**Hand-over after customer visit: laser-mapping robot vacuum and mop**

The customer is a consumer brand that has its appliances made under contract. It wants a household floor robot that vacuums and damp-mops in one pass, for buyers who want daily cleaning without attention. Volume is 100,000 a year. It sells at the cheap end, so cost counts at every step, but returns for hair jams and leaks would eat the margin.

What they asked for:
- At most 360 mm long and wide, soft sweeping parts aside. It must pass under furniture with 115 mm of clearance.
- At most 3 kg empty.
- At least 250 ml of dust and 200 ml of water. Design loads are 0.2 kg of dust and 0.3 kg of water.
- At least 2,500 Pa of suction, and sweeping at least 5 mm beyond its own sides.
- At least 0.25 m/s on hard floors and thin rugs, and ramps up to 5 degrees.
- Rated 14.4 V, 35 W. At least 45 minutes on a charge at full power.
- It notices an obstacle at a push of 4 N or less, and does not drive down stairs.
- Emptying, refilling and changing worn sweeping parts need no tools. A repairer can change the battery with a screwdriver.
- IEC 60335-2-2; laser class 1 to IEC 60825-1.

It must work with the brand's existing dock. That supplies 19 V, 0.6 A through two contacts 87 mm apart, about 48 mm behind the robot's front edge and 8 to 10 mm above the floor. The dock sends a 38 kHz infrared beacon at about 50 mm height.

Use is indoors, with hair, grit and water about.

The maker is a general appliance contractor: assembly lines, board assembly, plastics, presswork, a toolroom, painting and packing. It has the usual suppliers of castings, machined parts, textiles, springs, rubber, motors and cells.

The designer's answer:

**What the brief loads**

At 2.7 kg estimated empty, plus 0.5 kg of dust and water, the robot weighs 31 N. A 5 degree ramp takes 31 × sin 5° = 2.7 N; the wet cloth and rugs add drag on top. A blow at 0.29 m/s carries ½ × 3.2 × 0.29² = 0.13 J, which must not go through a switch. Hair and water decide most of the details.

**A round body, and what stacks on what**

A square nose would reach corners better. At 320 mm width, though, its corners lie 226 mm from the centre against 160 for a circle, and it cannot turn beside a wall. I take a round body of 320 mm with two driven wheels.

The scanner must see all round, and takes 37 mm from tray to cap. Over the dust bin, whose cover ends at 79.5 mm, it would reach 116.5 mm: too high, and in the way of emptying. It goes forward, over battery and main board. The pack ends at 50.5 mm, the board lies at 55.5, the scanner's tray at 64 and the turret's cap at 101. Bin and fan follow behind. The water tank lies flat under the rear.

**Suction without a roller**

A driven roller brush of about 40 mm would still fit in 360 mm, but it adds a motor, a gearbox and the part that collects most hair. I use an open slot, 16 by 75 mm, with a TPE lip behind it. Two side brushes feed it. The price is weaker cleaning of rugs.

Air passes a rubber flap into the bin, then mesh, foam and a pleated filter. The bin's front leans by 10 degrees, so lowering it wedges it against both port gaskets, which go from 3 to 2.1 mm. The 54 mm impeller at 23,000 rpm has a tip speed of 65 m/s. The ideal pressure is 1.2 × 65² = 5.1 kPa; I expect about 2.75 kPa. It needs an estimated 6 mNm, and the motor is rated at 7. Bars 3.5 mm apart keep fingers out. Exhaust passes foam in a closed chamber before the rear slots.

**Wheels that stay on the floor**

Each wheel hangs on an arm that is also its gear case, with 25 mm of drop. A 370 motor gives 5 mNm at 4,200 rpm. Three spur stages give 4 × 4 × 36/11 = 52.4:1. At 78% efficiency that is 0.20 Nm and 80 rpm, so 5.8 N a wheel and 0.29 m/s on a 70 mm tyre. The pair's 11.7 N leaves 9 N over the ramp for drag.

The spring pulls with 10.3 N at 35.9 mm above the pivot; the axle lies 51.1 mm behind it. That is 7.2 N at the floor, and about 8 N with the module's own weight. It must stay below what the wheel carries with the tank off, or the arm leaves its stop. That load is still to be weighed; if it is too small, the spring must be softer. The last gears have module 0.8 against 0.6 elsewhere, since they carry the most torque. Case halves are PA6-GF30, the axle runs in sintered bronze, and the tyre is TPE moulded over an ABS wheel.

**Side brushes and hair**

Each brush reaches 76 mm from an axis 94.5 mm off centre, so to 170.5 mm, 10 mm past the body. A 500 motor through 43.6:1 gives 160 rpm and 0.05 Nm, or 0.7 N at the tips. A brush that hair has stalled takes up to three times its rated torque, and about 0.6 A instead of 0.2, which would overheat the motor. A shunt therefore reads each motor's current, and the controller stops a brush that draws 0.4 A for half a second; to be tested with hair. The brush clicks onto a square peg and pulls off by hand. A felt washer guards the bronze bush.

**Touch, stairs and the dock**

The bumper floats on four pegs in V slots, so a blow from the side also drives it back. Two leaf springs of 0.8 N and two switches of 0.25 N make 2.1 N at the trip point, plus friction. The switches trip at 2 mm and would bottom at about 4.4. The bumper lands on the chassis at 4.

Three cliff sensors look down, one at the nose and one at each side, about 40 mm ahead of the axles. Switches report a hanging wheel. Nothing looks down behind, so the controller reverses only along the track that the robot has just driven.

Two nickel-plated brass pads, 18 by 17.5 mm and 87 apart, lie 48 mm behind the front edge and 8.8 mm above the floor to meet the dock.

**Water without a pump**

A pump would allow dosing, but needs a motor and a wet-side connector on a part that users pull out. Four felt wicks feed the cloth instead. They go on seeping while the robot stands, so the user must take the tank off after mopping. Buyers who want no attention will forget that, and find a wet floor. Before release the robot needs a valve, at extra cost, that shuts the tank's air vent whenever mopping stops, and a test of whether the wicks then hold back the water. Still to be worked out are what drives it, how it seals on a tank that slides out, and where it fits, for the vent lies under the chassis' side wall. The model still lacks this valve.

The tank slides in from behind on two tongues, 40 mm long, and latches by two buttons. Full, it weighs about 5.4 N with its centre 50 mm behind the tongues' roots. In a lifted robot that bends two sections of 20 × 3.2 mm: 270 / 68 = 4 MPa. Its ABS halves are welded ultrasonically. The cloth's hem hooks over a rail, and hook tape holds the rest.

**What the moulds ask**

At 100,000 a year injection moulds pay for nearly every shape. Chassis, panel, lid and tank are ABS; the shell, bumper and turret, which take knocks, are PC-ABS. Main walls are 2 to 2.5 mm, mostly with 0.55 degrees of draft. Shell and chassis shrink differently, so the ten tower seats are slots, 1 mm longer toward the centre: the shell stays centred and still fits. Gears are acetal against PA6, except for one pair in each brush drive, where PA6 runs on PA6. Flat seals, foams, felt and cloth are die cut. Axles are cold headed, leaf springs and pads stamped.

**Power and leads**

Four 18650 cells give 14.4 V and 2.6 Ah. With the fan at its motor's 24,000 rpm I would have to allow 2.6 A for everything, or 37.4 W, of which the fan takes 21.6. The controller therefore holds the fan to 23,000 rpm. Its power falls with the cube of the speed, to 21.6 × (23/24)³ = 19 W, and the total to 37.4 - 2.6 = 34.8 W. That is 2.42 A: 64 minutes, or 51 minutes if a fifth is held back.

Motors, scanner, pack, switches, sensors and speaker are bought. Leads fan out from keyed sockets along the board's edges. On that board leads of one kind share a housing. The two brush leads are crossed, because the brushes turn opposite ways. One 12-way plug with a 130 mm loop serves the whole top.

**Building and opening it**

The chassis takes pads, caster, sensors, switches and brush drives, then the wheel modules, fan, board, scanner and bin. The top is built aside, plugged in while raised, lowered, and screwed from below. Ramps on the bumper's ribs press the leaf springs back on the way down. Battery, hatch, inlet frame and brushes follow, and the tank last. Two screws open the battery hatch. The bin lifts out under a hinged lid.

**Check against the brief**

- Length and width: met, 326 mm long and 320 mm wide.
- Height: met, 101 mm.
- Mass: met on estimate, 2.7 kg; to be weighed.
- Dust: met, about 0.32 l ahead of the filter. Water: met, about 0.28 l, of which about 0.03 l stays below the wicks' rims.
- Daily cleaning without attention: missed as long as the wicks seep at rest.
- Design loads: met at the tank's tongues, 4 MPa, and in the 2 mm wall that carries them, at most 135 / 13.3 = 10 MPa, against about 40 for ABS; driving fully loaded to be tested.
- Hair jams: to be tested, at brushes, wheels and caster.
- Leaks: missed as long as the wicks seep at rest; the tank's weld and plug to be tested.
- Suction: about 2.75 kPa expected; to be tested.
- Sweep past the sides: met, 10 mm.
- Speed: 0.29 m/s at rated torque, which on a level floor allows 11.7 N of drag; the wet cloth's drag and thin rugs to be tested. Ramp: enough force by calculation; grip with a wet cloth to be tested.
- 14.4 V: met. 35 W: not shown, for 34.8 W with the fan held to 23,000 rpm rests on allowances; to be measured. If it is more, the fan can slow to about 22,000 rpm, where 2.5 kPa is left; beyond that, other loads must shrink.
- Running time: 51 minutes calculated; to be tested.
- Obstacle push: 2.1 N plus friction; to be tested.
- Stairs: sensed forward only; to be tested.
- Dock contacts: met in place; charging from 19 V to be tested. Beacon: a twin 38 kHz receiver at 52 mm height; range to be tested.
- Battery access: met, two screws. Tool-free care: bin, tank, cloth and brushes come off by hand; the force to pull a brush off is to be tested. The inlet lip is still held by five screws, and needs a frame that clips in.
- Standards: to be tested.
- Cost: not costed.

Other weak spots: the chassis' light ribs and posts have sharp roots, which may crack in a drop and need radii before release, and the wheels have no brake but the shorted motor. It must stop the robot within the 40 mm from side sensors to axles, or the sensors must move forward.

design.py (build123d, millimetres) builds the pieces and their assembly, and ends with product, the parts list, where each made piece names the folder of its shop programs. Its other words: bodies: what moves as one, the first standing still; joins: how the copies of a body hold; joints: a tree, each at 0 in the pose drawn; stops: copies that meet at the end of a range; couples: gears, screws, belts and cables; followers: pushed along until they touch; rolls: how it runs on the floor; springs: their two ends; cables: drawn only; order: each copy with the way it comes from, and how far; show: about six seconds of the product at work; along: threaded on before the wire is fixed; bends: pressed aside as the other moves; limbs: a latch, tab or flap that bends as part of its piece; yearly: how many are made in a year; spec: the ratings, loads, sizes and flows of such a product; drives: what moves each axis; tools: tool points with their payload. Part 1 of 4:

FILE: design.py
"""Laser robot vacuum and mop. x forward, y left, z up; the origin is on the floor under the centre of the top disc."""
import functools
import math

from build123d import *


# ---- Moulding and screws
WALL, THIN, RIB, DRAFT = 2.4, 2.0, 1.6, 0.55
BOSS, PILOT, CLEAR, HEAD = 5.6, 2.0, 2.9, 5.6  # for 2.6 thread-forming screws
BOSS_S, PILOT_S, CLEAR_S, HEAD_S = 5.0, 1.7, 2.4, 4.7  # for 2.2 thread-forming screws
PIN = 2.0  # ISO 2338 pins
LEAD = 0.3  # the lead-in of bores and shafts
COVE, COVE_S = 1.0, 0.6  # inside corners: between walls, and at the roots of ribs or where room is tight
SHUT_OFF = 3  # the lean of edges along which a mould's halves shut on each other

# ---- Body
BODY_R, TOP, SEAM, FLOOR = 160, 84, 31.5, 10
FLOOR_TOP = FLOOR + WALL
RIM_R, GROOVE_Z, DISC_R, DISC_T = 154.5, 80.4, 148, 2.5
DISC_Z = TOP - DISC_T
DECK, DECK_R = 78, 150
DECK_LOW = DECK - WALL
STEP_X, STEP_Z = -46.5, 21.5  # the recess for the tank
REAR_FLOOR = STEP_Z + WALL
NOSE_R, LEDGE_R, LEDGE_Z, LEDGE_TOP = 143, 150, 20.8, 23
REAR_END = [(-3.8, 149), (-9, 162)]
BUMPER_END = [(2.5, 152), (-0.3, 162)]
TOWERS = [(113, 65), (17, 84.5), (-33, 144.5), (-70, 108), (-115, 80)]  # the last two lie over the tank
TOWER_D, TOWER_BORE, TOWER_Z = 11, 7.4, 62
TOWER_SLOT = 1  # their seats and holes are that much longer toward the centre, for shell and chassis shrink apart
LABEL, LABEL_T = (-33, 0, 35), 0.25
STOP_PADS = [(18, 27), (54, 61)]  # the bearings between which the nose is raised for the bumper's strip to land on
VENT_Z, VENT_PITCH, VENT_H, VENT_Y, SLOT_H = 64.3, 7.15, 4, 76.5, 2.4
VENT_SLOTS = [(-50, -24.5), (-14, 14), (24.5, 50)]
SPEAKER_AT, SPEAKER_Z, SPEAKER_RING, SPEAKER_HOLE = 123.5, 56, 7, 1.8
SPEAKER_R, SPEAKER_EAR, SPEAKER_LOW = 150, 20, 45

# ---- Top: panel, lid, keys, turret
LID_SEAM, SEAM_GAP = 65, 0.6
BLISTER_W, BLISTER_L, BLISTER_H = 35, 17, 3
KEY_X, KEY_L, KEY_W, KEY_Y = 123, 54, 20, 13.5
KEY_TRAVEL, KEY_PLAY = 0.25, 0.3  # a key rests on its switch, with play above its flange and beyond its travel
KEY_FLANGE = (DISC_Z - KEY_PLAY - 1.2, DISC_Z - KEY_PLAY)
KEY_BOARD, KEY_BOARD_Z, KEY_POST_Y, TACT_H, BOARD_T = (10, 27), 68.9, 23, 5, 1.6  # half its sizes, and its place
LAMP_X = 6.2  # a lamp on each side of each key's stem, under a window in the deck
HOOKS, HOOK_Z = [(121, -60), (97, -84)], 71.6  # they carry the top's harness under the deck
TURRET_X, TURRET_R, TURRET_TOP, RECESS_R = 67.5, 36, 101, 42
WINDOW_LOW, WINDOW_HIGH, WINDOW_END, WINDOW_SIDE, WINDOW_FRAME = 86.5, 93.5, 29, 15.5, 0.7
TURRET_EARS, TURRET_EAR_R, TURRET_EAR_T = (30, -30, 135, -135), 46, 1.5
HINGE_X, HINGE_Y, HINGE_Z, HINGE_W, HINGE_R, HINGE_T, LID_OPEN = 77, 100, 79, 12, 20, 3.6, 100
PANEL_POSTS, PANEL_POST_Z = [(120, 38), *((69, HINGE_Y + y) for y in (-11.5, 11.5))], 74  # a screw on each side of the lid's stops
HINGE_SCREWS, HINGE_PAD_Z, HINGE_PAD_T = (37, 47), 77, 3.4
MAGNET_X = -124

# ---- Bumper
BUMP_TRAVEL, STRIP_Z, STRIP_R = 4, 18, 147.2  # at the end of its travel the strip's inner edge and the strikers' heels land on the chassis
BUMPER_Z = STRIP_Z + WALL
BAND_Z, BAND_H, BAND_R, BAND_END = 35.5, 8, 161.4, 21
STRIP_SCREW_R, STRIP_SCREWS, STRIP_BOSS_Z = 155.6, (11.7, 51, 85), 28
PANE_L, PANE_H, PANE_T, PANE_Z, PANES = 40, 16, 1.2, 52, {-90: 65.5, 0: 0}  # the way each window faces, and how far it lies off that axis
PANE_PIP = (1.6, 3.5)  # across, and how far from the window's end
PEGS, PEG_D, SIDE_PLAY = [(42.5, 131), (119, 70)], 4, 2.5  # V slots centre the bumper, and lead it backward under a blow from the side
LEAF_X, LEAF_Y, LEAF_Z, LEAF_PEG = 127.5, 39, 26, 5.5
LEAF_T, LEAF_W, LEAF_FOOT, LEAF_LEG, LEAF_TIP, LEAF_RISE, LEAF_TURN, LEAF_BEND = 0.3, 8, 8, 35, 3, 75, 40, 3
LEAF_PRELOAD = 5  # degrees by which the bumper holds each leaf back: 0.5 N at rest, 0.8 N where the switch trips
LEAF_RAMP = (44, 58)  # the foot of each leaf's rib slopes, and presses the leaf back as the top is lowered
BUMP_SWITCH, STRIKER_X, STRIKER_W = (133, 56, 30), 138.5, 8
SWITCH_H, SWITCH_HOLE_X, SWITCH_HOLE_Y, PLUNGER, PLUNGER_TRAVEL = 6.4, 7.5, 4.75, 4.3, 3.2  # V4 microswitch with long overtravel; it trips at 0.8

# ---- Sensors and charging pads
CLIFFS = [(144, 0, 1), (146.2, 77, 1), (146.2, -77, -1)]  # radius, bearing, side of the ear
CLIFF_Z, CLIFF_EAR, CLIFF_EAR_Z, CLIFF_EYE = 18.4, 15.5, 31, 5.5
EYES, EYE_EAR, EYE_PEG, EYE_TOP = [((146, 0), 0), ((71.5, -119), -90)], 13.5, -6, 58  # dock receiver and wall sensor, and the way each looks; a screw and a peg aim each
PAD_X, PAD_Y, PAD_L, PAD_W, PAD_T, PAD_FRAME, PAD_Z, PAD_TAB = 113, 43.5, 18, 17.5, 0.4, 26, 9.2, 5

# ---- Wheels
AXLE_X, WHEEL_R, TYRE_Y, TYRE_W, TREADS, TREAD_H, RIM_OUT = -7, 35, 102.25, 19.5, 20, 2, 30
ARM_Y, ARM_W, ARM_WALL, ARM_NOSE, ARM_END = 113, 17, 1.8, 13, 17
PIVOT_Z, WHEEL_DROP, SLEEVE_R, SLEEVE_L, TRUNNION_D, TRUNNION_L = 29, 25, 14, 30, 6, 3.6
FINE, COARSE, PINION, WHEEL_TEETH, AXLE_TEETH, BRUSH_TEETH, SHIFT, BACKLASH = 0.6, 0.8, 11, 44, 36, 30, 0.35, 0.12
STAGE = FINE * (PINION + WHEEL_TEETH) / 2
LAST_STAGE = COARSE * (PINION + AXLE_TEETH) / 2
GEAR_LIFT = 2.3
GEAR_1 = (math.sqrt(STAGE**2 - GEAR_LIFT**2), GEAR_LIFT)
GEAR_2 = (GEAR_1[0] + STAGE, GEAR_LIFT)
ARM_L = GEAR_2[0] + math.sqrt(LAST_STAGE**2 - GEAR_LIFT**2)
ARM_RISE = math.degrees(math.asin((WHEEL_R - PIVOT_Z) / ARM_L))
ARM_SWING = ARM_RISE + math.degrees(math.asin((PIVOT_Z - WHEEL_R + WHEEL_DROP) / ARM_L))
PIVOT_X = AXLE_X + ARM_L * math.cos(math.radians(ARM_RISE))
PLANE_A, PLANE_B, PLANE_C, PLANE_END, GEAR_W, GEAR_PLAY = 2.2, 5.1, 8.3, 12.7, 2.6, 0.2  # from the arm's inner face
ARM_RIM = (0.9, 2)  # a tapered rim leads the halves together before the pins enter
ARM_PIN_Z, GEAR_PIN_L, CASE_PIN_Z = (0.9, 1.8), 14, 16.5  # the gear pins are captive at both ends
ARM_EARS = [(-9.5, 12.5), (24.6, 20.4), (44, 20.4)]
HORN_R, HORN_T, HORN_HEAD, LUG_R, LUG_T, LUG_Z = 37, 2.5, 3.5, 29, 2.4, (-5, -21)
LUG_PAST = 2  # degrees by which the lug leans back when the wheel hangs
LUG_AT = 90 - ARM_RISE + ARM_SWING - LUG_PAST
AXLE_D, AXLE_HEX, AXLE_SQUARE, AXLE_TAIL, HUB_FROM, HUB_TO, BUSH_D, BUSH_L = 6, 7, 4.2, 4, -16, -2.6, 9, 3
MOTOR_D, MOTOR_L, MOTOR_PITCH, MOTOR_BOSS, MOTOR_TAP, SHAFT_D, SHAFT_L = 24.4, 31, 17, 6.4, 4, 2, 5.5  # 370 frame
PINION_L, WHEEL_FLAT, BRUSH_FLAT = 3.4, 2.1, 2.5  # a pinion stops where the flat of its shaft ends
WELL_IN, WELL_MID, WELL_OUT, WELL_FRONT, WELL_REAR, WELL_ROOF = 90, 114.5, 131.6, 59.2, -25.5, 58.5
MOTOR_WELL_Y, MOTOR_ROOF = 72.5, 44.5
COVER_X, COVER_Y, COVER_TOP, COVER_TYRE, COVER_ARM = (22.5, 67), (61.5, 135), 16.4, 32, 38
COVER_SCREWS, COVER_SEAT = [(63, 77), (29.5, 68.5), (61, 131)], 14.6
SPRING_POST_X, SPRING_D, SPRING_WIRE, SPRING_FREE, SPRING_COILS = -23.5, 6, 0.7, 46, 51  # its lengths run from hook to hook
SPRING_Y = ARM_Y + ARM_W / 2 + HORN_T / 2
SPRING_Z = PIVOT_Z + HORN_R * math.cos(math.radians(ARM_SWING / 2))
SPRING_FROM = SPRING_POST_X - 1.3 - SPRING_WIRE / 2  # behind the shank of its screw
SPRING_TO = PIVOT_X + HORN_R * math.sin(math.radians(ARM_SWING / 2)) - 0.5  # in the horn's eye
DROP_PRESSED = 2  # by a hanging wheel; the switch trips in the last 2.3 mm of its drop
DROP_SWITCH = (PIVOT_X - LUG_R * math.sin(math.radians(LUG_PAST)) - LUG_T / 2 + DROP_PRESSED - PLUNGER, 99, 53)

# ---- Side brushes
BRUSH_X, BRUSH_Y, BRUSH_R, HUB_R, SLEEVE_TO, BRUSH_DROOP, BRUSH_TURN = 92, 94.5, 76, 15, 27, 15, {1: 20, -1: 1}
DISH_R, DISH_FLAT, DISH_Z, BRUSH_RING = 43, 33, 13, 34
HUB_LOW, HUB_WIDE, HUB_TOP, TUFT_FROM, TUFT_Z, TUFT_D, TUFT_W = 4.2, 8.3, 11.8, 17, 8.3, 3, 11
PEG, PEG_NOTCH, JOURNAL, BRUSH_BUSH_D, BRUSH_BUSH_L, NECK_D = 5.5, 0.6, 8, 11, 5, 14
BRUSH_STAGE = FINE * (PINION + BRUSH_TEETH) / 2
CASE_TURN, CASE_Z, CASE_TOP, CASE_WALL, CASE_NECK = 98, 18, 29.8, 1.6, 13.3
CASE_EARS = [(8, 19.5), (8, -19.5), (48, 0)]
CASE_FOOT = DISH_Z + WALL + 0.1
CASE_GEAR_Z = CASE_Z + CASE_WALL + GEAR_PLAY
CASE_STEP, CLUSTER_L = GEAR_W + 0.5, PLANE_C - PLANE_A - 0.4
BRUSH_MOTOR_D, BRUSH_MOTOR_L, LID_T = 32, 19.5, 1.8  # 500 frame

# ---- Caster
CASTER_X, CASTER_WELL, FORK_R, TRAIL, ROLLER_D, ROLLER_END, ROLLER_L = 110.5, 47, 21.5, 7.5, 22, 16, 22.8
FORK_TOP, CASTER_ROOF, CASTER_BOSS, STEM_D, CASTER_PIN, CASTER_THROAT = 25, 31.3, 42, 4, 2.5, 2.3

# ---- Battery, boards, scanner
HATCH_X, HATCH_Y, HATCH_T, HATCH_TAB = (35.7, 84.5), 48, 2, 14
BAY_POSTS = [(46, 42.5), (74, 42.5)]
PACK, PACK_X, PACK_Z, PAD_FOAM = (37, 70, 37), 60, 13.5, 2  # four 18650 cells
BAY_ROOF = PACK_Z + PACK[2]
NICHE, PACK_PLUG = (50.3, 69.7, -47.6), (60, -43, 40)  # the pack is plugged in a niche of its bay while it lies outside
PACK_LEAD_Y, PACK_LEAD_W = 20, 9  # its lead leaves there, and lies flat under it
GUIDE = (-15, 83.6, 71)  # where a notched rib holds the fan's and the speaker's lead under the deck
BOARD_X, BOARD_Y, BOARD_Z, BOARD_POST = (41, 126), 58, 55.5, (109, 16)
BOARD_TOP = BOARD_Z + BOARD_T
SCANNER_Z, SCANNER_R, HEAD_R, BELT_Z, BELT_D, SCAN_PULLEY, MOTOR_PULLEY, SCAN_MOTOR = 64, 35, 30, 72.5, 1.5, 55, 11, (46, 55)

# ---- Air path
SLOT_X, SLOT_Y = (16.3, 32.6), 37.3
FRAME = [(37.5, 58), (20, 58), (4, 41.5)]
FRAME_SCREWS, FRAME_Z, LIP_T, LIP_Z, LIP_END = [(24.5, 53.5), (9.5, 32), (9.5, 0), (9.5, -32), (24.5, -53.5)], 7.2, 1.2, 1, (25, 46)
PORT_W, PORT_H, INLET_Z, OUTLET_Z, GASKET_RIM, GASKET_T, GASKET_GAP = 74, 14, 41, 35, 3.8, 3, 2.1
LEAN, LEAN_FROM = 10, (14.2, 30)  # the sloping face that wedges the bin against both gaskets
BIN_WELL, BIN_REAR, BIN_Y, BIN_TOP, BIN_WALL = (-57.5, 22.5, 77), -55.4, 72, 76, 1.8
FILTER_X, FILTER_T, FOAM_T, FRAME_T, MESH_T, COLLAR = -49.5, 10, 3, 2, 0.5, 1.2
PLEAT_Y, PLEAT_H, SEAL_T, SEAL_W = 67, 45.8, 4, 5  # the foam band round the filter is squeezed by 25%
BIN_LID, LID_GASKET_T, CLASP_Z = BIN_TOP + 1.5, 2, BIN_TOP - 17
BIN_MAGNET, REED, REED_D, REED_L = (5, 73.7, 71), (0, 81.8, 66), 4, 18  # the fan runs only with the bin in its well
FAN_X, FAN_Z, FAN_H, VOLUTE, TONGUE_AT, IMPELLER_D, EYE_D, BLADES, BLADE_H = -100, 44, 12, (32, 39), 140, 54, 24, 9, 3  # 2.75 kPa at 23000 rpm, and 6 mNm at most
FAN_MOUNTS, FAN_SCREWS, FAN_MOTOR_PITCH, FAN_SHAFT = [(-72, 52), (-72, -52), (-128, -38)], (215, 300, 395), 16, 3
GUARD_SLOT, GUARD_BAR, GUARD_SLOTS = 3.5, 1.5, 14  # bars keep fingers out of the fan
EXHAUST_X, EXHAUST_T, EXHAUST_Y, EXHAUST_GAP, EXHAUST_TOP = -141.5, 5, 52, 4, 72  # a chamber behind the vents; in the gap the jet spreads over the foam

# ---- Tank and cloth
TANK_R, TANK_X, TANK_Y, TANK_Z, TANK_TOP, TANK_NOSE = 165, -48, 146, 1.8, 19, 7
TANK_SEAM = TANK_Z + WALL
DIRECTOR, BAFFLE_Z = 0.4, 7  # the ridge that melts in the ultrasonic weld; the baffles stop short of the base
TONGUE_Y, TONGUE_W, TONGUE_L, TONGUE_Z, FLARE = 60, 20, 40, (12.6, 15.8), 1.2
BUTTON_X, BUTTON_Z, BUTTON_L, BUTTON_H, BUTTON_TRAVEL = -63.5, 10.6, 22, 12, 3
LATCH_Y, LATCH_Z, LATCH_BARB, BUTTON_SEAT, BUTTON_ROOM = (122.2, 124.7), (12.9, 15.6), 2, 128.5, (-76.1, 117)
BUTTON_SPRING = (5, 0.5, 9, 21.5)  # outside, wire, coils, free length; 3.2 N at rest
PLUG_R, PLUG_AT, PLUG_ARC, PLUG_W, FILL_W = 154.5, 220, 15, 13, 8
PLUG_TAB = (139, 10)  # how far in its lifting tab reaches, and its width
VENT_AT, VENT_R = 123, 157
WICKS, WICK_D, WICK_BORE = [(-72, 30), (-72, 88)], 6, 5.2
TAIL_X, TAIL_D, TAIL_W = -152, 9, 4
CLIP_T, CLIP_W, CLIP_THROAT = 1.2, 2.5, 1.6  # the fingers into which its pin clicks
CLOTH_R, CLOTH_Y, CLOTH_T, CLOTH_NOTCH, BINDING = 160, 141, 2, (-135.5, 27), 5  # the whole base presses the cloth by 0.2
HEM_X, HEM_T = (-54, -44), 1
RAIL_Z, BEAD_X, BEAD_Z = 3.2, (-46.4, -45.3), 4.4  # the hem hooks over a rail along the base's front
TAPES, TAPE, TAPE_T = [(-124, 48), (-93, 92)], (25, 40), 1.2  # hook and loop lie in pockets of the base

SIDES = (1, -1)


# ================================================================ Sketches and features
def polar(r, angle, about=(0, 0)):
    return (about[0] + r * math.cos(math.radians(angle)), about[1] + r * math.sin(math.radians(angle)))


def pairs(points):
    """Each point and its mirror image on the right side."""
    return [(x, s * y) for x, y in points for s in SIDES]


def both(shape):
    """A sketch or solid of the left side, and its mirror image."""
    return [shape, shape.mirror(Plane.XZ)]


def outline(points):
    """A face inside corners (x, y), or (x, y, radius) where rounded."""
    corners = list(points)
    if sum(a[0] * b[1] - a[1] * b[0] for a, b in zip(corners, corners[1:] + corners[:1])) < 0:
        corners.reverse()
    face = Face(Wire.make_polygon([p[:2] for p in corners]))
    for x, y, *r in corners:
        if r and r[0]:
            face = face.fillet_2d(r[0], [face.vertices().sort_by_distance((x, y, 0))[0]])
    return face


def rect(x0, x1, y0, y1, r=0):
    return outline([(x0, y0, r), (x1, y0, r), (x1, y1, r), (x0, y1, r)])


def disc(d, at=(0, 0)):
    return Face(Wire.make_circle(d / 2, Plane((*at, 0))))


def regular(across_flats, count):
    """A square or hexagon with a flat toward +y."""
    return outline([polar(across_flats / 2 / math.cos(math.pi / count), 90 + (k + 0.5) * 360 / count) for k in range(count)])


def hull(*circles):
    """The face that a band encloses round circles (x, y, r), given anticlockwise."""
    ways = [math.degrees(math.atan2(b[1] - a[1], b[0] - a[0]) - math.acos((a[2] - b[2]) / math.dist(a[:2], b[:2]))) for a, b in zip(circles, circles[1:] + circles[:1])]
    edges = []
    for k, c in enumerate(circles):
        start, end, after = ways[k - 1], ways[k], circles[(k + 1) % len(circles)]
        edges.append(Edge.make_three_point_arc(*(polar(c[2], a, c) for a in (start, start + (end - start) % 360 / 2, end))))
        edges.append(Edge.make_line(polar(c[2], end, c), polar(after[2], end, after)))
    return Face(Wire(edges))


def stadium(length, width, at=(0, 0)):
    return hull(*((at[0] + s * (length - width) / 2, at[1], width / 2) for s in SIDES))


def sector(r0, r1, a0, a1, round_ends=False):
    """A piece of a ring, anticlockwise from a0 to a1."""
    def end(a, way):
        tip = polar((r1 - r0) / 2, a + way * 90, polar((r0 + r1) / 2, a))
        ends = [polar(r1, a), polar(r0, a)][::way]
        return Edge.make_three_point_arc(ends[0], tip, ends[1]) if round_ends else Edge.make_line(*ends)
    arc = lambda r, a, b: Edge.make_three_point_arc(polar(r, a), polar(r, (a + b) / 2), polar(r, b))
    return Face(Wire([arc(r1, a0, a1), end(a1, 1), arc(r0, a1, a0), end(a0, -1)]))


def one(shape):
    """The single face that a combination of sketches leaves."""
    return max(shape.faces(), key=lambda f: f.area)


def prism(sketch, z0, z1, draft=DRAFT, on=Plane.XY):
    """The sketch at z0 of a plane, drawn to z1, its sides leaning in by the draft."""
    solid = Solid.extrude(one(sketch).moved(Pos(0, 0, z0)), (0, 0, z1 - z0))
    if draft:
        walls = [f for f in solid.faces() if abs(f.normal_at().Z) < 0.5]
        solid = solid.draft(walls, Plane((0, 0, z0), z_dir=(0, 0, z1 - z0)), draft)
    return solid.moved(on.location)


def turned(profile, at=(0, 0), z=0):
    """A profile of (r, z) corners, or a face, revolved about an upright axis. The seam lies off the planes of symmetry."""
    face = profile if isinstance(profile, Face) else outline(profile)
    return Solid.revolve(face.moved(Plane.XZ.location), 360, Axis.Z).moved(Location((*at, z), (0, 0, 93)))


def section(sketch, y0, y1):
    """A side view (x, z) drawn from y0 to y1."""
    return prism(sketch, -y0, -y1, 0, Plane.XZ)


def vault(x, z, r, y0, y1, z0):
    """A round arch about an axis along y, with drafted legs and ends from z0."""
    foot = r + (z - z0) * math.tan(math.radians(DRAFT))
    arch = Face(Wire([Edge.make_three_point_arc((x + r, z), (x, z + r), (x - r, z)), *Wire.make_polygon([(x - r, z), (x - foot, z0), (x + foot, z0), (x + r, z)], close=False).edges()]))
    return section(arch, y0 - 1, y1 + 1) & prism(rect(x - 2 * r, x + 2 * r, y0, y1), z0, z + r + 1)


def facing(bearing, z=0):
    """An upright plane through the body's axis that faces outward at that bearing."""
    return Plane((0, 0, z), x_dir=(*polar(1, bearing + 90), 0), z_dir=(*polar(1, bearing), 0))


def many(sketches):
    return sketches if isinstance(sketches, list) else [sketches]


def pad(sketches, z0, z1, draft=DRAFT, on=Plane.XY):
    add([prism(s, z0, z1, draft, on) for s in many(sketches)])


def pocket(sketches, z0, z1, draft=DRAFT, on=Plane.XY):
    add([prism(s, z0, z1, draft, on) for s in many(sketches)], mode=Mode.SUBTRACT)


def bosses(points, d, z0, z1, draft=DRAFT):
    """Drafted posts from z0, d across at their free end z1."""
    pad([disc(d + 2 * abs(z1 - z0) * math.tan(math.radians(draft)), p) for p in points], z0, z1, draft)


def holes(points, d, z0, z1, draft=0):
    pocket([disc(d, p) for p in points], z0, z1, draft)


def bores(points, d, z0, z1, lead=LEAD):
    """Plain holes from their mouths at z0, each with a lead-in."""
    way = math.copysign(lead, z1 - z0)
    add([turned([(0, z0), (d / 2 + lead, z0), (d / 2, z0 + way), (d / 2, z1), (0, z1)], p) for p in points], mode=Mode.SUBTRACT)


def pilots(points, d, z0, z1):
    """Drafted pilot holes from z0 to z1, each with a lead-in for its screw."""
    way = math.copysign(1, z1 - z0)
    bore = [(0, z0 - way), (d / 2 + 0.35, z0 - way), (d / 2 + 0.35, z0), (d / 2 + 0.03, z0 + 0.5 * way), (d / 2 + 0.03 - abs(z1 - z0) / 100, z1), (0, z1)]
    add([turned(bore, p) for p in points], mode=Mode.SUBTRACT)


def cut(solids):
    add(solids, mode=Mode.SUBTRACT)


def inside_corners(solid, z=None):
    """The edges at which two faces meet in a hollow corner; with z, those of them that lie level at that height."""
    met, corners = {}, []
    for face in solid.faces():
        for edge in face.edges():
            if z is not None and any(abs((edge @ t).Z - z) > 0.01 for t in (0, 0.5, 1)):
                continue
            normal = face.normal_at(edge @ 0.5)
            if edge in met and normal.cross(edge % 0.5).dot(met[edge]) > 0.7:
                corners.append(edge)
            met[edge] = normal
    return corners


def domed(solid, r, end=-1):
    """A prism with the edges of its top rounded, or with end 0 of its underside."""
    return solid.fillet(r, solid.faces().sort_by(Axis.Z)[end].edges())


def basin(sketch, z0, z1, r=COVE):
    """A drafted room from its mouth at z0, with a radius round its floor at z1."""
    end, last = -(z1 > z0), math.copysign(r + 0.2, z1 - z0)
    walls = prism(sketch, z0, z1 - last)
    return walls + domed(Solid.extrude(walls.faces().sort_by(Axis.Z)[end], (0, 0, last)), r, end)


def teeth(module, count, shift):
    """A 20 degree involute spur gear with a tooth on +x."""
    pressure, pitch = math.radians(20), module * count / 2
    base, root, tip = pitch * math.cos(pressure), pitch + module * (shift - 1.2), pitch + module * (shift + 0.92)
    involute = lambda a: math.tan(a) - a
    thick = module * (math.pi / 2 + 2 * shift * math.tan(pressure)) - BACKLASH / 2
    half = lambda r: math.degrees(thick / 2 / pitch + involute(pressure) - involute(math.acos(min(base / r, 1))))
    low = max(base, root)
    flank = [low, low + 0.45 * (tip - low), tip]
    edges = []
    for k in range(count):
        a, b = k * 360 / count, (k + 1) * 360 / count
        edges.append(Edge.make_three_point_arc(*(polar(r, a - half(r)) for r in flank)))
        edges.append(Edge.make_line(polar(tip, a - half(tip)), polar(tip, a + half(tip))))
        edges.append(Edge.make_three_point_arc(*(polar(r, a + half(r)) for r in flank[::-1])))
        gap = [polar(low, a + half(low)), *([polar(root, a + half(low)), polar(root, b - half(low))] if root < low else []), polar(low, b - half(low))]
        edges += [Edge.make_line(p, q) for p, q in zip(gap, gap[1:])]
    return Face(Wire(edges))


def meshed(at, angle, count, other, other_count):
    """The angle at which a gear at other meshes with the gear that stands at at, turned by angle."""
    way = math.degrees(math.atan2(other[1] - at[1], other[0] - at[0]))
    return way + 180 + 180 / other_count + (way - angle) * count / other_count


# ================================================================ Places that several pieces share
def arm_plane(side):
    """The inner face of a wheel arm: origin on its pivot, x toward the axle, z outboard."""
    return Plane((PIVOT_X, side * ARM_Y, PIVOT_Z), x_dir=(-math.cos(math.radians(ARM_RISE)), 0, math.sin(math.radians(ARM_RISE))), z_dir=(0, side, 0))


def case_plane(side):
    """A brush gear case: origin on the floor under the brush, x along the gear train."""
    return Plane((BRUSH_X, side * BRUSH_Y, 0), x_dir=(*polar(1, -side * CASE_TURN), 0), z_dir=(0, 0, 1))


def beside(r, bearing, across):
    """The point at r and bearing, moved across along the tangent."""
    return polar(across, bearing + 90, polar(r, bearing))


def lean_x(z):
    return LEAN_FROM[0] + (z - LEAN_FROM[1]) * math.tan(math.radians(LEAN))


def volute_r(angle):
    return VOLUTE[0] + (VOLUTE[1] - VOLUTE[0]) * (angle - TONGUE_AT) / (450 - TONGUE_AT)


BRUSHES = pairs([(BRUSH_X, BRUSH_Y)])
CASE_SCREWS = [tuple(case_plane(s).from_local_coords(p))[:2] for s in SIDES for p in CASE_EARS]
CLIFF_SCREWS = [beside(r, a, way * CLIFF_EAR) for r, a, way in CLIFFS]
EYE_SCREWS, EYE_PEGS = ([polar(across, a + 90, at) for at, a in EYES] for across in (EYE_EAR, EYE_PEG))
SPEAKER_SCREWS = [beside(SPEAKER_R, SPEAKER_AT, s * SPEAKER_EAR) for s in SIDES]
STRIP_POINTS = pairs([polar(STRIP_SCREW_R, a) for a in STRIP_SCREWS])
TURRET_SCREWS = [polar(TURRET_EAR_R, a, (TURRET_X, 0)) for a in TURRET_EARS]
FAN_POINTS = [polar(volute_r(a) + 4, a) for a in FAN_SCREWS] + [(-28, VOLUTE[1] + 4)]
BUMP_HOLES, DROP_HOLES = ([pairs([(x - SWITCH_HOLE_X, y + k * SWITCH_HOLE_Y)]) for k in SIDES] for x, y, _ in (BUMP_SWITCH, DROP_SWITCH))
LUG_SLOT = (PIVOT_X - 2.5, WELL_FRONT, ARM_Y + LUG_Z[1] - 0.9, ARM_Y + LUG_Z[0] + 0.9)
EXHAUST_WALL, SNOUT_Y = EXHAUST_X + EXHAUST_GAP, (polar(VOLUTE[0], TONGUE_AT)[1] - THIN, VOLUTE[1] + THIN)
BOARD_HOLES = pairs(BAY_POSTS + [BOARD_POST])
INLET_FACE = Plane((lean_x(INLET_Z), 0, INLET_Z), x_dir=(0, -1, 0), z_dir=(-math.cos(math.radians(LEAN)), 0, math.sin(math.radians(LEAN))))
OUTLET_FACE = Plane((BIN_WELL[0], 0, OUTLET_Z), x_dir=(0, 1, 0), z_dir=(1, 0, 0))
LEAF_KNEE = polar(LEAF_LEG, LEAF_RISE, polar(LEAF_BEND + LEAF_T, LEAF_RISE - 90, (LEAF_FOOT, LEAF_BEND + LEAF_T)))
LEAF_REACH = LEAF_X + polar(LEAF_BEND + LEAF_T, LEAF_RISE + 90, LEAF_KNEE)[0] + LEAF_BEND + LEAF_T


# ================================================================ Chassis and underside
def rear_half(inset=0):
    """Plan of all that lies behind the gaps at the bumper's ends."""
    left = [(x - inset, y) for x, y in REAR_END] + [(-200, REAR_END[1][1])]
    return outline(left + [(x, -y) for x, y in left[::-1]])


def dish(at, lift=0):
    """The hollow round a side brush, or with lift the hump over it."""
    return turned([(0, FLOOR - 1), (DISH_R + 6, FLOOR - 1), (DISH_R + 6, FLOOR - 0.2 + lift), (DISH_R - 1, FLOOR - 0.2 + lift, 14), (DISH_FLAT + 1, DISH_Z + lift, 14), (0, DISH_Z + lift)], at)


def cover_outline(grow=0):
    (x0, x1), (y0, y1), g = COVER_X, COVER_Y, grow
    return outline([(x0 - g, y0 - g, 9 + g), (x1 + g, y0 - g, 9 + g), (x1 + g, y1 - 3.5 + g), (x1 - 6 + g, y1 + g), (COVER_ARM - g, y1 + g),
                    (COVER_ARM - g, WELL_MID - 3 + g), (COVER_TYRE - g, WELL_MID - 3 + g), (COVER_TYRE - g, WELL_IN - 0.5 + g), (x0 - g, WELL_IN - 0.5 + g)])


def hatch_outline(grow=0):
    (x0, x1), y, g = HATCH_X, HATCH_Y + grow, grow
    return outline([(x0 - g, -y, 3 + g), (x1 + g, -y, 3 + g), (x1 + g, -10 - g), (x1 + 1.8 + g, -10 - g), (x1 + 1.8 + g, 10 + g), (x1 + g, 10 + g), (x1 + g, y, 3 + g), (x0 - g, y, 3 + g)])


def sensor_bays(inset=0):
    """Plans of the three bays that carry the cliff sensors out under the bumper."""
    return [rect(130, 149.6 - inset, -13.3 + inset, 13.3 - inset), *both(sector(130, 152.2 - inset, 61 + inset / 2, 82.6 - inset / 2))]


def wheel_well(grow=0):
    """The rooms for the left tyre, arm, motor and trunnion, or with grow the walls round them."""
    g, z0 = grow, FLOOR + 2 if grow else FLOOR - 1
    tyre = vault(AXLE_X, WHEEL_R, WHEEL_R + 2 + g, WELL_IN - g, WELL_MID + g, z0)
    return [tyre if grow else tyre.fillet(COVE, [e for e in tyre.edges() if e.center().Z > z0 + 1 and abs(e.center().Y - TYRE_Y) > 1]),
            domed(prism(rect(WELL_REAR - g, WELL_FRONT + g, ARM_Y - 1.5 - g, WELL_OUT + g, 4 + g), z0, WELL_ROOF + g), COVE),
            prism(rect(PIVOT_X - SLEEVE_R - 0.8 - g, WELL_FRONT + g, WELL_IN - g, ARM_Y + 5), z0, MOTOR_ROOF + g),
            vault(PIVOT_X, PIVOT_Z, SLEEVE_R + 0.1 + g, MOTOR_WELL_Y - g, WELL_IN + 2, z0),
            vault(PIVOT_X, PIVOT_Z, TRUNNION_D / 2 + 0.1 + g, WELL_OUT - 2, ARM_Y + ARM_W + TRUNNION_L + 0.45 + 0.8 * g, COVER_TOP + 1 if grow else z0)]


def suction_duct():
    """The room that rises from the slot and opens backward to the bin."""
    top, sill = INLET_Z + PORT_H / 2, INLET_Z - PORT_H / 2
    plan = outline([(0, -SLOT_Y), (SLOT_X[1], -SLOT_Y, 3), (SLOT_X[1], SLOT_Y, 3), (0, SLOT_Y)])
    way = outline([(SLOT_X[0], FLOOR - 2), (40, FLOOR - 2), (40, top - 18), (25, top, 6), (LEAN_FROM[0] - 2, top), (LEAN_FROM[0] - 2, sill), (SLOT_X[0] + 0.25, sill)])
    return prism(plan, FLOOR - 1, top + 1) & section(way, -50, 50)


def tank_sockets():
    """What the tank's tongues and latches enter, from behind; the tongues' sockets are flared."""
    back = Plane.YZ.offset(STEP_X - 0.1)
    mouth = lambda y, g: rect(y - TONGUE_W / 2 - 0.4 - g, y + TONGUE_W / 2 + 0.4 + g, TONGUE_Z[0] - 0.3 - g, TONGUE_Z[1] + 0.3 + g)
    return [prism(mouth(s * TONGUE_Y, 0), 0, TONGUE_L, on=back) + prism(mouth(s * TONGUE_Y, FLARE), 0, 2.5 * FLARE, 25, back) for s in SIDES] + \
        both(prism(rect(LATCH_Y[0] - BUTTON_TRAVEL - 0.6, LATCH_Y[1] + 0.2, LATCH_Z[0] - 0.4, LATCH_Z[1] + 0.4), 0, WALL + 0.5, 0, back))


def exhaust_room(grow=0):
    """Plan of the chamber from the fan's snout to the vents, with a step that holds the foam; with grow, of its walls."""
    left = [(EXHAUST_WALL + grow, EXHAUST_Y - 2.5 + grow), (EXHAUST_X + grow, EXHAUST_Y - 2.5 + grow), (EXHAUST_X + grow, EXHAUST_Y + grow), (-170 + grow, EXHAUST_Y + grow)]
    return outline(left + [(x, -y) for x, y in left[::-1]])


def plug_cut_out():
    """Molex's panel cut-out for the Micro-Fit 3.0 plug 43020-0600: body, ears and latch ramp."""
    return one(rect(-5.1, 5.1, -3.55, 3.55) + rect(-6.95, 6.95, -2.03, 2.03) + rect(-1, 1, 0, 5.15)).moved(Pos(*PACK_PLUG[:2]))


def tower_slots(width):
    """A slot on each tower; all point at the body's axis, and so keep the shell centred."""
    return [stadium(width + TOWER_SLOT, width, (math.hypot(x, y), 0)).rotate(Axis.Z, math.degrees(math.atan2(y, x))) for x, y in pairs(TOWERS)]

def make_chassis():
    lip_r, lift = BODY_R - WALL - 0.2, 100
    rear_room = turned([(0, FLOOR_TOP), (136.5, FLOOR_TOP), (155.3, 20.6), (156, 23.5), (lip_r - 1.2, SEAM), (lip_r - 1.1, lift), (0, lift)])
    nose_room = turned([(0, FLOOR_TOP), (137, FLOOR_TOP), (NOSE_R - WALL, 16.4), (NOSE_R - WALL + 0.4, 50), (0, 50)])
    tank_room = lambda wall: prism(rect(-200, STEP_X + wall, -200, 200), STEP_Z + wall, 0, -DRAFT)
    with BuildPart() as room:
        add(rear_room & prism(rear_half(WALL), 60, 0, 0.6))
        add(nose_room)
        pad(sensor_bays(1.8), CLIFF_Z, 40, -DRAFT)
        pad([disc(BRUSH_RING - 3.6, p) for p in BRUSHES], DISH_Z + WALL, 40, -DRAFT)
        cut([tank_room(WALL), *(dish(p, WALL) for p in BRUSHES)])
        pocket(both(cover_outline(2.4)), 0, CLIFF_Z)
        pocket(rect(HATCH_X[0] - WALL, HATCH_X[1] + 4, -HATCH_Y - WALL, HATCH_Y + WALL, 5), 0, FLOOR + HATCH_T + WALL, 0)
    with BuildPart() as p:
        # bowl: full width behind the bumper's ends, drawn in under the bumper
        rear = turned([(0, FLOOR), (137, FLOOR), (157.8, 19, 3), (159.2, 24.5, 12), (BODY_R, SEAM), (lip_r, SEAM), (lip_r, SEAM + 2.5), (0, SEAM + 2.5)])
        add([rear & prism(rear_half(), LEDGE_Z + 1, z) for z in (0, 40)])
        pocket(rect(REAR_END[1][0] - WALL - 0.6, 10, -170, 170), SEAM, 40, 0)
        nose = lambda g: turned([(0, FLOOR), (138 + g, FLOOR), (NOSE_R + g, 15.5), (NOSE_R + 0.1 + g, LEDGE_Z), (LEDGE_R, LEDGE_Z), (LEDGE_R, LEDGE_TOP), (0, LEDGE_TOP)])
        add(nose(0) & prism(rect(-5.5, 200, -200, 200), 0, 40, 0))
        add([nose(0.35) & prism(plan, 0, LEDGE_Z + 1, 0) for ends in STOP_PADS for plan in both(sector(136, 146, *ends))])
        pad(sensor_bays(), LEDGE_TOP, COVER_TOP)
        pad([disc(BRUSH_RING + 1.4, b) for b in BRUSHES], LEDGE_TOP, DISH_Z - 1)
        holes([(x - BUMP_TRAVEL, y) for x, y in STRIP_POINTS[:4]], BOSS_S + 2 * SIDE_PLAY, LEDGE_Z - 1, LEDGE_TOP + 1)
        cut(room.part)
        # wheel wells
        for wall in wheel_well(THIN):
            add(both(wall))
        # suction duct and bin well
        top, hood_y = INLET_Z + PORT_H / 2, SLOT_Y + GASKET_RIM + 0.2
        hood = outline([(LEAN_FROM[0] - 0.2, FLOOR + 1), (40, FLOOR + 1), (40, top - 14.2), (26.2, top + WALL), (BIN_WELL[1] + 1, top + WALL), (BIN_WELL[1] + 1, top + 4), (lean_x(top + 4), top + 4), LEAN_FROM])
        add(section(hood, -50, 50) & prism(rect(0, SLOT_X[1] + WALL, -hood_y, hood_y), FLOOR, 60))
        x0, x1, y = BIN_WELL
        well = prism(rect(x0 - 2.1, x1 + 2.1, -y - 2.1, y + 2.1, 6), FLOOR + 1, DECK_LOW) - prism(rect(x0 - 0.2, x1 + 0.2, -y - 0.2, y + 0.2, 4), DECK_LOW + 1, FLOOR)
        add(well - prism(rect(x0 - 5, x0 + 5, -hood_y - 5, hood_y + 5), DECK, REAR_FLOOR - 1))
        guide = prism(rect(GUIDE[0] - WALL / 2, GUIDE[0] + WALL / 2, y + 0.6, WELL_IN - 0.2), FLOOR + 1, DECK_LOW - 0.4)
        add(both(guide - prism(rect(-100, 100, GUIDE[1] - 1.9, GUIDE[1] + 1.9), DECK_LOW, GUIDE[2] - 2)))
        for x in (REED[0] - 5, REED[0] + 5):  # two notched ribs hold the bin's sensor
            fork = prism(rect(x - RIB / 2, x + RIB / 2, y + 0.6, WELL_IN - 0.2), REED[2] + 3, FLOOR + 1, -DRAFT)
            add(fork - prism(rect(-100, 100, REED[1] - REED_D / 2, REED[1] + REED_D / 2), REED[2] - REED_D / 2, DECK, 0))
        pad(both(rect(STEP_X + 1, 6, 29, 29 + RIB + 0.2)), FLOOR + 1, REAR_FLOOR)
        pad(both(rect(STEP_X + 1, STEP_X + TONGUE_L + THIN, TONGUE_Y - TONGUE_W / 2 - 2.4, TONGUE_Y + TONGUE_W / 2 + 2.4)), FLOOR + 1, TONGUE_Z[1] + WALL + 0.4)
        # battery bay with the board's posts, caster well
        bay = lambda g: [prism(rect(PACK_X - PACK[0] / 2 - 0.7 - g, PACK_X + PACK[0] / 2 + 0.7 + g, -PACK[1] / 2 - 0.7 - g, PACK[1] / 2 + 0.7 + g), FLOOR + 1, BAY_ROOF + g),
                         prism(rect(NICHE[0] - 1.5 * g, NICHE[1] + 1.5 * g, NICHE[2] - g, -30), FLOOR + 1, PACK_PLUG[2] + g)]
        add(bay(THIN))
        pad([r for x, y in BAY_POSTS for r in both(rect(x - 2.5, x + 2.5, PACK[1] / 2 + 1, y))], FLOOR + 1, BAY_ROOF)
        bosses(pairs(BAY_POSTS), BOSS, FLOOR + 1, BOARD_Z)
        bosses([(CASTER_X, 0)], CASTER_WELL + 2 * THIN, FLOOR + 1, CASTER_ROOF + WALL)
        bosses([(CASTER_X, 0)], STEM_D + 4.5, CASTER_ROOF + 1, CASTER_BOSS)
        for z in (FLOOR_TOP, REAR_FLOOR, CASTER_ROOF + WALL):  # where the wells and ribs stand on the floors
            fillet([e for e in inside_corners(p.part, z) if z > FLOOR_TOP or abs(e.center().Y) < WELL_IN + 5 and e.center().X < NOSE_R - 10], COVE)
        bosses(pairs([BOARD_POST]), BOSS, CASTER_ROOF + 1, BOARD_Z)
        # towers for the shell's screws, and the bosses of all units
        add([prism(disc(TOWER_D, t), FLOOR + 1, TOWER_Z + 1) & rear_room.moved(Pos(0, 0, -1)) for t in pairs(TOWERS)])
        pad(both(rect(TOWERS[1][0] - 4.2, TOWERS[1][0] + 4.2, BIN_WELL[2] + 0.3, WELL_IN - 0.2)), FLOOR + 1, TOWER_Z)  # ties that tower to both wells
        pad(both(rect(WELL_FRONT, COVER_SCREWS[0][0], COVER_SCREWS[0][1] - 2.2, COVER_SCREWS[0][1] + 2.2)), COVER_TOP + 0.5, COVER_TOP + 8.5)
        bosses(pairs(COVER_SCREWS), BOSS, COVER_TOP + 0.5, COVER_TOP + 9)
        bosses(FRAME_SCREWS, BOSS, FLOOR + 1, FLOOR + 8.6)
        bosses(CASE_SCREWS, BOSS, FLOOR_TOP + 1.3, CASE_TOP - THIN)
        bosses(CLIFF_SCREWS[:1], BOSS, LEDGE_TOP - 1, CLIFF_EAR_Z)
        bosses(CLIFF_SCREWS[1:], BOSS, LEDGE_Z + 0.1, CLIFF_EAR_Z)
        bosses(pairs([(LEAF_X, LEAF_Y)]), BOSS, FLOOR + 1, LEAF_Z)
        pad(both(rect(LEAF_X + 1.5, LEAF_X + LEAF_PEG + 1.6, LEAF_Y - 1.6, LEAF_Y + 1.6)), FLOOR + 2, LEAF_Z)
        pad(both(rect(LEAF_X + LEAF_PEG, LEAF_X + LEAF_PEG + 3.6, LEAF_Y - 1.6, LEAF_Y + 1.6)), FLOOR + 5, LEDGE_TOP)
        bosses(pairs([(LEAF_X + LEAF_PEG, LEAF_Y)]), 1.8, LEAF_Z, LEAF_Z + 1.5, 0)
        for (screws, pegs), foot, z in ((BUMP_HOLES, FLOOR + 2, BUMP_SWITCH[2]), (DROP_HOLES, MOTOR_ROOF + 1, DROP_SWITCH[2])):
            bosses(screws, BOSS_S, foot, z)
            bosses(pegs, 3.8, foot, z)
            bosses(pegs, CLEAR_S - 0.2, z, z + 3, 0)
        bosses(pairs([(SPRING_POST_X, SPRING_Y)]), BOSS, WELL_ROOF + 1, SPRING_Z - SPRING_WIRE / 2, 0)  # its screw clamps the spring's hook
        bosses(FAN_MOUNTS, BOSS + 0.8, STEP_Z + 1, FAN_Z - 2)
        bosses(FAN_MOUNTS, 4.6, FAN_Z - 2, FAN_Z + 3.6)
        fillet([e for e in inside_corners(p.part, REAR_FLOOR) if e.is_closed], COVE)
        bosses(SPEAKER_SCREWS, BOSS, STEP_Z + 1, SPEAKER_LOW)
        # exhaust chamber, with a notch for the fan's snout and two ribs behind the foam
        inside = turned([(0, STEP_Z + 1), (lip_r - 0.4, STEP_Z + 1), (lip_r - 0.1, SEAM), (lip_r - 0.5, EXHAUST_TOP), (0, EXHAUST_TOP)])
        walls = prism(exhaust_room(1.4), EXHAUST_TOP, STEP_Z, -DRAFT) - prism(exhaust_room(), EXHAUST_TOP, STEP_Z)
        notch = prism(rect(EXHAUST_WALL - 2, EXHAUST_WALL + 4, SNOUT_Y[0] - 0.4, SNOUT_Y[1] + 0.4), FAN_Z - 0.4, DECK, -DRAFT)
        ribs = both(prism(rect(-170, EXHAUST_X - EXHAUST_T - 0.2, 18.5, 19.9), EXHAUST_TOP - 6, STEP_Z, -DRAFT))
        add([wall & inside for wall in (walls - notch, *ribs)])
        # all that opens downward
        pad(both(rect(PAD_X - PAD_FRAME / 2, PAD_X + PAD_FRAME / 2, PAD_Y - PAD_FRAME / 2, PAD_Y + PAD_FRAME / 2, 4)), FLOOR + 0.5, PAD_Z, 20)
        pad(rect(SLOT_X[0] + 4, SLOT_X[1] + 2, -SLOT_Y - 2.2, SLOT_Y + 2.2, 4), FLOOR + 0.5, FLOOR - 0.6, 20)  # the bead round the slot
        cut([domed(tank_room(0), COVE), *(dish(b) for b in BRUSHES)])
        holes(BRUSHES, BRUSH_RING - 1, DISH_Z - 1, DISH_Z + 0.5)
        pocket(both(one(cover_outline(0.3) + rect(COVER_X[0] - 0.3, COVER_TYRE, WELL_IN - 1, WELL_IN + 1))), FLOOR - 1, COVER_TOP)  # it opens into the tyre's well
        pocket(both(rect(PIVOT_X - 2.5, PIVOT_X + 2.5, COVER_Y[0] - 0.8, COVER_Y[0] + 1)), FLOOR - 1, COVER_TOP)  # room for the vestige of the cover's gate
        for way in wheel_well():
            cut(both(way))
        pad(both(rect(AXLE_X - 1, AXLE_X + 1, ARM_Y + 3, WELL_OUT + 0.5)), WELL_ROOF + 1, WHEEL_R + ARM_END)  # the arm's upper stop
        pocket(hatch_outline(0.2), FLOOR - 1, FLOOR + HATCH_T, 0)
        pack_room, niche = bay(0)
        cut([pack_room.fillet(COVE, pack_room.edges().filter_by(Axis.Y).group_by(Axis.Z)[-1]), niche])
        cut(domed(prism(disc(CASTER_WELL, (CASTER_X, 0)), FLOOR - 1, CASTER_ROOF), COVE))
        pocket(rect(*LABEL[:2], -LABEL[2], LABEL[2], 3), FLOOR - 1, FLOOR + 0.3, 0)
        holes(pairs(TOWERS), TOWER_BORE, FLOOR - 1, TOWER_Z - THIN, DRAFT)
        cut([suction_duct(), *tank_sockets()])
        # through holes
        pocket(both(rect(*LUG_SLOT)), MOTOR_ROOF, MOTOR_ROOF + 3, 0)  # for the lug that works the drop switch
        pocket(both(rect(PIVOT_X - 12.5, PIVOT_X + 12.5, SPRING_Y - 2.5, SPRING_Y + 2.5)), WELL_ROOF - 1, WELL_ROOF + 3, 0)  # for the horn
        pocket(both(rect(PIVOT_X - 7.5, PIVOT_X + 4.5, MOTOR_WELL_Y + 1, MOTOR_WELL_Y + 8, 1.5)), PIVOT_Z + 10, MOTOR_ROOF + 3, 0)  # for the motor's lead
        pocket(plug_cut_out(), PACK_PLUG[2] - 1, PACK_PLUG[2] + THIN + 1, 0)
        pocket(rect(PACK_X - HATCH_TAB / 2 - 0.3, PACK_X + HATCH_TAB / 2 + 0.3, HATCH_Y - 8, HATCH_Y + 0.2), FLOOR + 1, FLOOR + 6, 0)
        pocket(rect(PACK_X - HATCH_TAB / 2 - 0.3, PACK_X + HATCH_TAB / 2 + 0.3, HATCH_Y, HATCH_Y + 4), FLOOR_TOP, FLOOR + 6, 0)
        pocket([r for s in SIDES for r in both(rect(PAD_X + s * PAD_L / 2, PAD_X + s * (PAD_L / 2 + 1.2), PAD_Y - PAD_TAB / 2 - 0.3, PAD_Y + PAD_TAB / 2 + 0.3))], PAD_Z - 1, FLOOR_TOP + 1, 0)
        pocket([rect(r - 2.7, r + 2.7, s * CLIFF_EYE - 4.7, s * CLIFF_EYE + 4.7).rotate(Axis.Z, a) for r, a, _ in CLIFFS for s in SIDES], FLOOR, CLIFF_Z + 1, 0)
        holes(BRUSHES, NECK_D + 0.4, DISH_Z, DISH_Z + WALL + 1)
        holes([(CASTER_X, 0)], STEM_D + 0.15, CASTER_ROOF - 1, CASTER_BOSS + 1)
        pocket(tower_slots(CLEAR), TOWER_Z - 3, TOWER_Z + 2, 0)
        pocket(tower_slots(BOSS + 0.4), TOWER_Z, TOWER_Z + 2, 0)
        # pilot holes
        pilots(pairs(COVER_SCREWS), PILOT, COVER_TOP, COVER_TOP + 7.5)
        pilots(FRAME_SCREWS, PILOT, FLOOR, FLOOR + 7.2)
        pilots(pairs(BAY_POSTS), PILOT, FLOOR + HATCH_T, FLOOR + 22)
        pilots(BOARD_HOLES, PILOT, BOARD_Z, CASTER_ROOF + WALL)
        pilots(CASE_SCREWS, PILOT, CASE_TOP - THIN, DISH_Z + WALL)
        pilots(CLIFF_SCREWS, PILOT, CLIFF_EAR_Z, LEDGE_TOP)
        pilots(pairs([(LEAF_X, LEAF_Y)]), PILOT, LEAF_Z, FLOOR_TOP)
        pilots(BUMP_HOLES[0], PILOT_S, BUMP_SWITCH[2], FLOOR_TOP + 2)
        pilots(DROP_HOLES[0], PILOT_S, DROP_SWITCH[2], MOTOR_ROOF + 1.2)
        pilots(pairs([(SPRING_POST_X, SPRING_Y)]), PILOT, SPRING_Z - SPRING_WIRE / 2, WELL_ROOF - 1)
        pilots(FAN_MOUNTS, PILOT, FAN_Z + 3.6, REAR_FLOOR + 1)
        pilots(SPEAKER_SCREWS, PILOT, SPEAKER_LOW, REAR_FLOOR + 1)
    return p.part


def make_label():
    """The rating label, without its print."""
    with BuildPart() as p:
        pad(rect(LABEL[0] + 0.3, LABEL[1] - 0.3, -LABEL[2] + 0.3, LABEL[2] - 0.3, 2.7), 0, LABEL_T, 0)
    return p.part


def make_wheel_cover(side):
    """Shuts a wheel well from below and carries the lower halves of the arm's bearings."""
    edge = lambda lift: turned([(140, FLOOR + lift), (150, FLOOR + 4.6 + lift), (150, 0), (140, 0)])
    pivot = Plane.XZ.shift_origin((PIVOT_X, 0, PIVOT_Z))
    with BuildPart() as p:
        pad(cover_outline(), COVER_TOP, FLOOR)
        inside = outline([(COVER_X[0] + RIB, COVER_Y[0] + RIB, 7.4), (COVER_X[1] - RIB, COVER_Y[0] + RIB, 7.4), (COVER_X[1] - RIB, WELL_OUT), (0, WELL_OUT), (0, WELL_IN - 2), (COVER_X[0] + RIB, WELL_IN - 2)])
        cut(prism(inside, COVER_TOP + 1, FLOOR_TOP) - dish(BRUSHES[0], WALL) - edge(THIN))
        pad([one(disc(HEAD + 2.6, s) & cover_outline(-0.3)) for s in COVER_SCREWS], FLOOR + 1, COVER_TOP)
        pad(rect(PIVOT_X - 11, PIVOT_X + 11, WELL_IN - 5.5, WELL_IN - 3.3), FLOOR + 1, PIVOT_Z - 6)  # saddle
        pad(rect(PIVOT_X - TRUNNION_D / 2, PIVOT_X + TRUNNION_D / 2, WELL_OUT - 0.3, ARM_Y + ARM_W + TRUNNION_L), FLOOR + 1, PIVOT_Z - 1.8)
        pocket(disc(2 * SLEEVE_R), -WELL_IN + 8, -WELL_IN + 1, 0, pivot)
        pocket(disc(TRUNNION_D + 0.2), -WELL_OUT + 2, -WELL_OUT - 5, 0, pivot)
        cut(prism(arm_outline(), -2, ARM_W + 1, 0, arm_plane(1)).rotate(Axis((PIVOT_X, 0, PIVOT_Z), (0, -1, 0)), ARM_SWING))  # the arm's lower stop
        cut([dish(BRUSHES[0]), edge(0)])
        holes(COVER_SCREWS, HEAD, FLOOR - 1, COVER_SEAT, DRAFT)
        holes(COVER_SCREWS, CLEAR, FLOOR, COVER_TOP + 1)
        if side < 0:
            mirror(about=Plane.XZ, mode=Mode.REPLACE)
    return p.part


def make_left_wheel_cover():
    return make_wheel_cover(1)


def make_right_wheel_cover():
    return make_wheel_cover(-1)


def make_battery_hatch():
    screws, top = [(x, -y) for x, y in BAY_POSTS], FLOOR + HATCH_T
    with BuildPart() as p:
        pad(hatch_outline(), FLOOR, top, 0)
        pad([rect(PACK_X + s * PACK[0] / 2, PACK_X + s * (PACK[0] / 2 - 1.4), -31, 31) for s in SIDES], top, top + 4.5)  # ribs beside the pack
        pad(rect(PACK_X - HATCH_TAB / 2, PACK_X + HATCH_TAB / 2, HATCH_Y - 2.6, HATCH_Y - 0.6), top, FLOOR_TOP + 1.9, 0)
        pad(rect(PACK_X - HATCH_TAB / 2, PACK_X + HATCH_TAB / 2, HATCH_Y - 0.6, HATCH_Y + 2.4), FLOOR_TOP + 0.2, FLOOR_TOP + 1.9, 0)
        pocket(rect(PACK_X - HATCH_TAB / 2 - 0.2, PACK_X + HATCH_TAB / 2 + 0.2, HATCH_Y - 0.6, HATCH_Y + 1), FLOOR, top, 0)
        holes(screws, HEAD, FLOOR, FLOOR + 0.8)
        holes(screws, CLEAR, FLOOR, top)
    return p.part


def frame_outline(front):
    """The inlet frame's V behind and beside the slot; front shifts its inner edge."""
    left = [(SLOT_X[0] + front, SLOT_Y + 0.3 - 0.4 * front), (FRAME[0][0] + 1.4 * front, FRAME[0][1]), (*FRAME[1], 2), (*FRAME[2], 2)]
    return outline(left + [(x, -y, *r) for x, y, *r in left[::-1]])


def lip_outline(depth, trim=0):
    """A band of that depth along the frame's inner edge."""
    (x, y), slant = LIP_END, depth / math.sqrt(2)
    left = [(SLOT_X[0], SLOT_Y + 0.3), (x + trim, y + trim), (x + trim - slant, y + trim + slant), (SLOT_X[0] - depth, SLOT_Y + 0.3 + 0.414 * depth)]
    return outline(left + [(a, -b) for a, b in left[::-1]])


def make_inlet_frame():
    with BuildPart() as p:
        pad(frame_outline(-LIP_T - 0.1), FLOOR, FRAME_Z, 8)
        edge = [(LIP_END[0] + 0.3, LIP_END[1] + 3.7), (FRAME[0][0] - 4.8, FRAME[0][1] - 1.2)]
        pad(both(hull(*((x, y, 0.7) for x, y in edge))), FRAME_Z + 0.5, FRAME_Z - 1)  # a raised edge carries the lip's line on to each tip
        pocket(lip_outline(4, 0.2), FLOOR - LIP_T + 0.15, FLOOR, 0)  # takes the lip's foot
        holes(FRAME_SCREWS, HEAD, FRAME_Z - 1, FRAME_Z + 1.2)
        holes(FRAME_SCREWS, CLEAR, FRAME_Z, FLOOR)
    return p.part


def make_inlet_lip():
    with BuildPart() as p:
        pad(lip_outline(3.8), FLOOR, FLOOR - LIP_T, 0)
        pad(lip_outline(LIP_T), FLOOR - LIP_T, LIP_Z)
    return p.part


def make_charging_pad(tabs_set=True):
    """Its face is z = 0; two tabs pass through the floor and are bent over."""
    t, r, x = PAD_T, PAD_T, PAD_L / 2
    top, tip = FLOOR_TOP - PAD_Z + t, 2.5
    with BuildPart() as p:
        pad(rect(-x, x, -PAD_W / 2, PAD_W / 2, 1), 0, t, 0)
        if tabs_set:
            tab = outline([(x - 1, 0), (x + r + t, 0, r + t), (x + r + t, top + t, r + t), (x - tip, top + t), (x - tip, top), (x + r, top, r), (x + r, t, r), (x - 1, t)])
        else:
            end = top - r + math.pi / 2 * (r + t / 2) + tip
            tab = outline([(x - 1, 0), (x + r + t, 0, r + t), (x + r + t, end), (x + r, end), (x + r, t, r), (x - 1, t)])
        add([section(tab, -PAD_TAB / 2, PAD_TAB / 2).rotate(Axis.Z, a) for a in (0, 180)])
    return p.part


# ================================================================ Upper shell, panel, lid, turret and keys
def rim_profile():
    """From the outer wall over the rim into the groove, and the channel that cores the rim from below."""
    outside = [(BODY_R - 0.5, TOP - 0.6), (BODY_R - 1.1, TOP), (RIM_R + 0.4, TOP), (RIM_R, TOP - 0.4), (RIM_R - 0.1, GROOVE_Z)]
    inside = [(RIM_R + 1.4, DECK + 0.1), (RIM_R + 1.5, TOP - WALL), (RIM_R + 2.7, TOP - WALL)]
    return outside, inside


def skin(depth):
    """All that lies outside the side wall, and that deep in it."""
    return turned([(BODY_R - depth, SEAM), (BODY_R + 30, SEAM), (BODY_R + 30, TOP), (BODY_R - 0.5 - depth, TOP)])


def vents():
    """Five grooves across the rear wall; three slots pierce each of the upper four."""
    rows = [VENT_Z - k * VENT_PITCH for k in range(5)]
    grooves = [prism(stadium(2 * VENT_Y, VENT_H, (0, z)), 130, 170, 0, facing(180)) & skin(0.5) for z in rows]
    return grooves, [prism(rect(a, b, z - SLOT_H / 2 - 0.4, z + SLOT_H / 2 - 0.4), 140, 170, 0, facing(180)) for z in rows[:4] for a, b in VENT_SLOTS]


def speaker_holes():
    """Nine holes; they run along y, as their slide does."""
    centres = [(beside(BODY_R, SPEAKER_AT, u), SPEAKER_Z + v) for u, v in [(0, 0)] + [polar(SPEAKER_RING, 45 * k) for k in range(8)]]
    return [section(disc(SPEAKER_HOLE, (x, z)), y - 5, y + 5) for (x, y), z in centres]


def under_deck():
    return prism(disc(2 * DECK_R + 1), SEAM - 1, DECK_LOW)


def hook_window(x, y):
    """The opening in the deck through which a harness hook is moulded."""
    return rect(x - 3.6, x + 5, y - 2.2, y + 2.2)
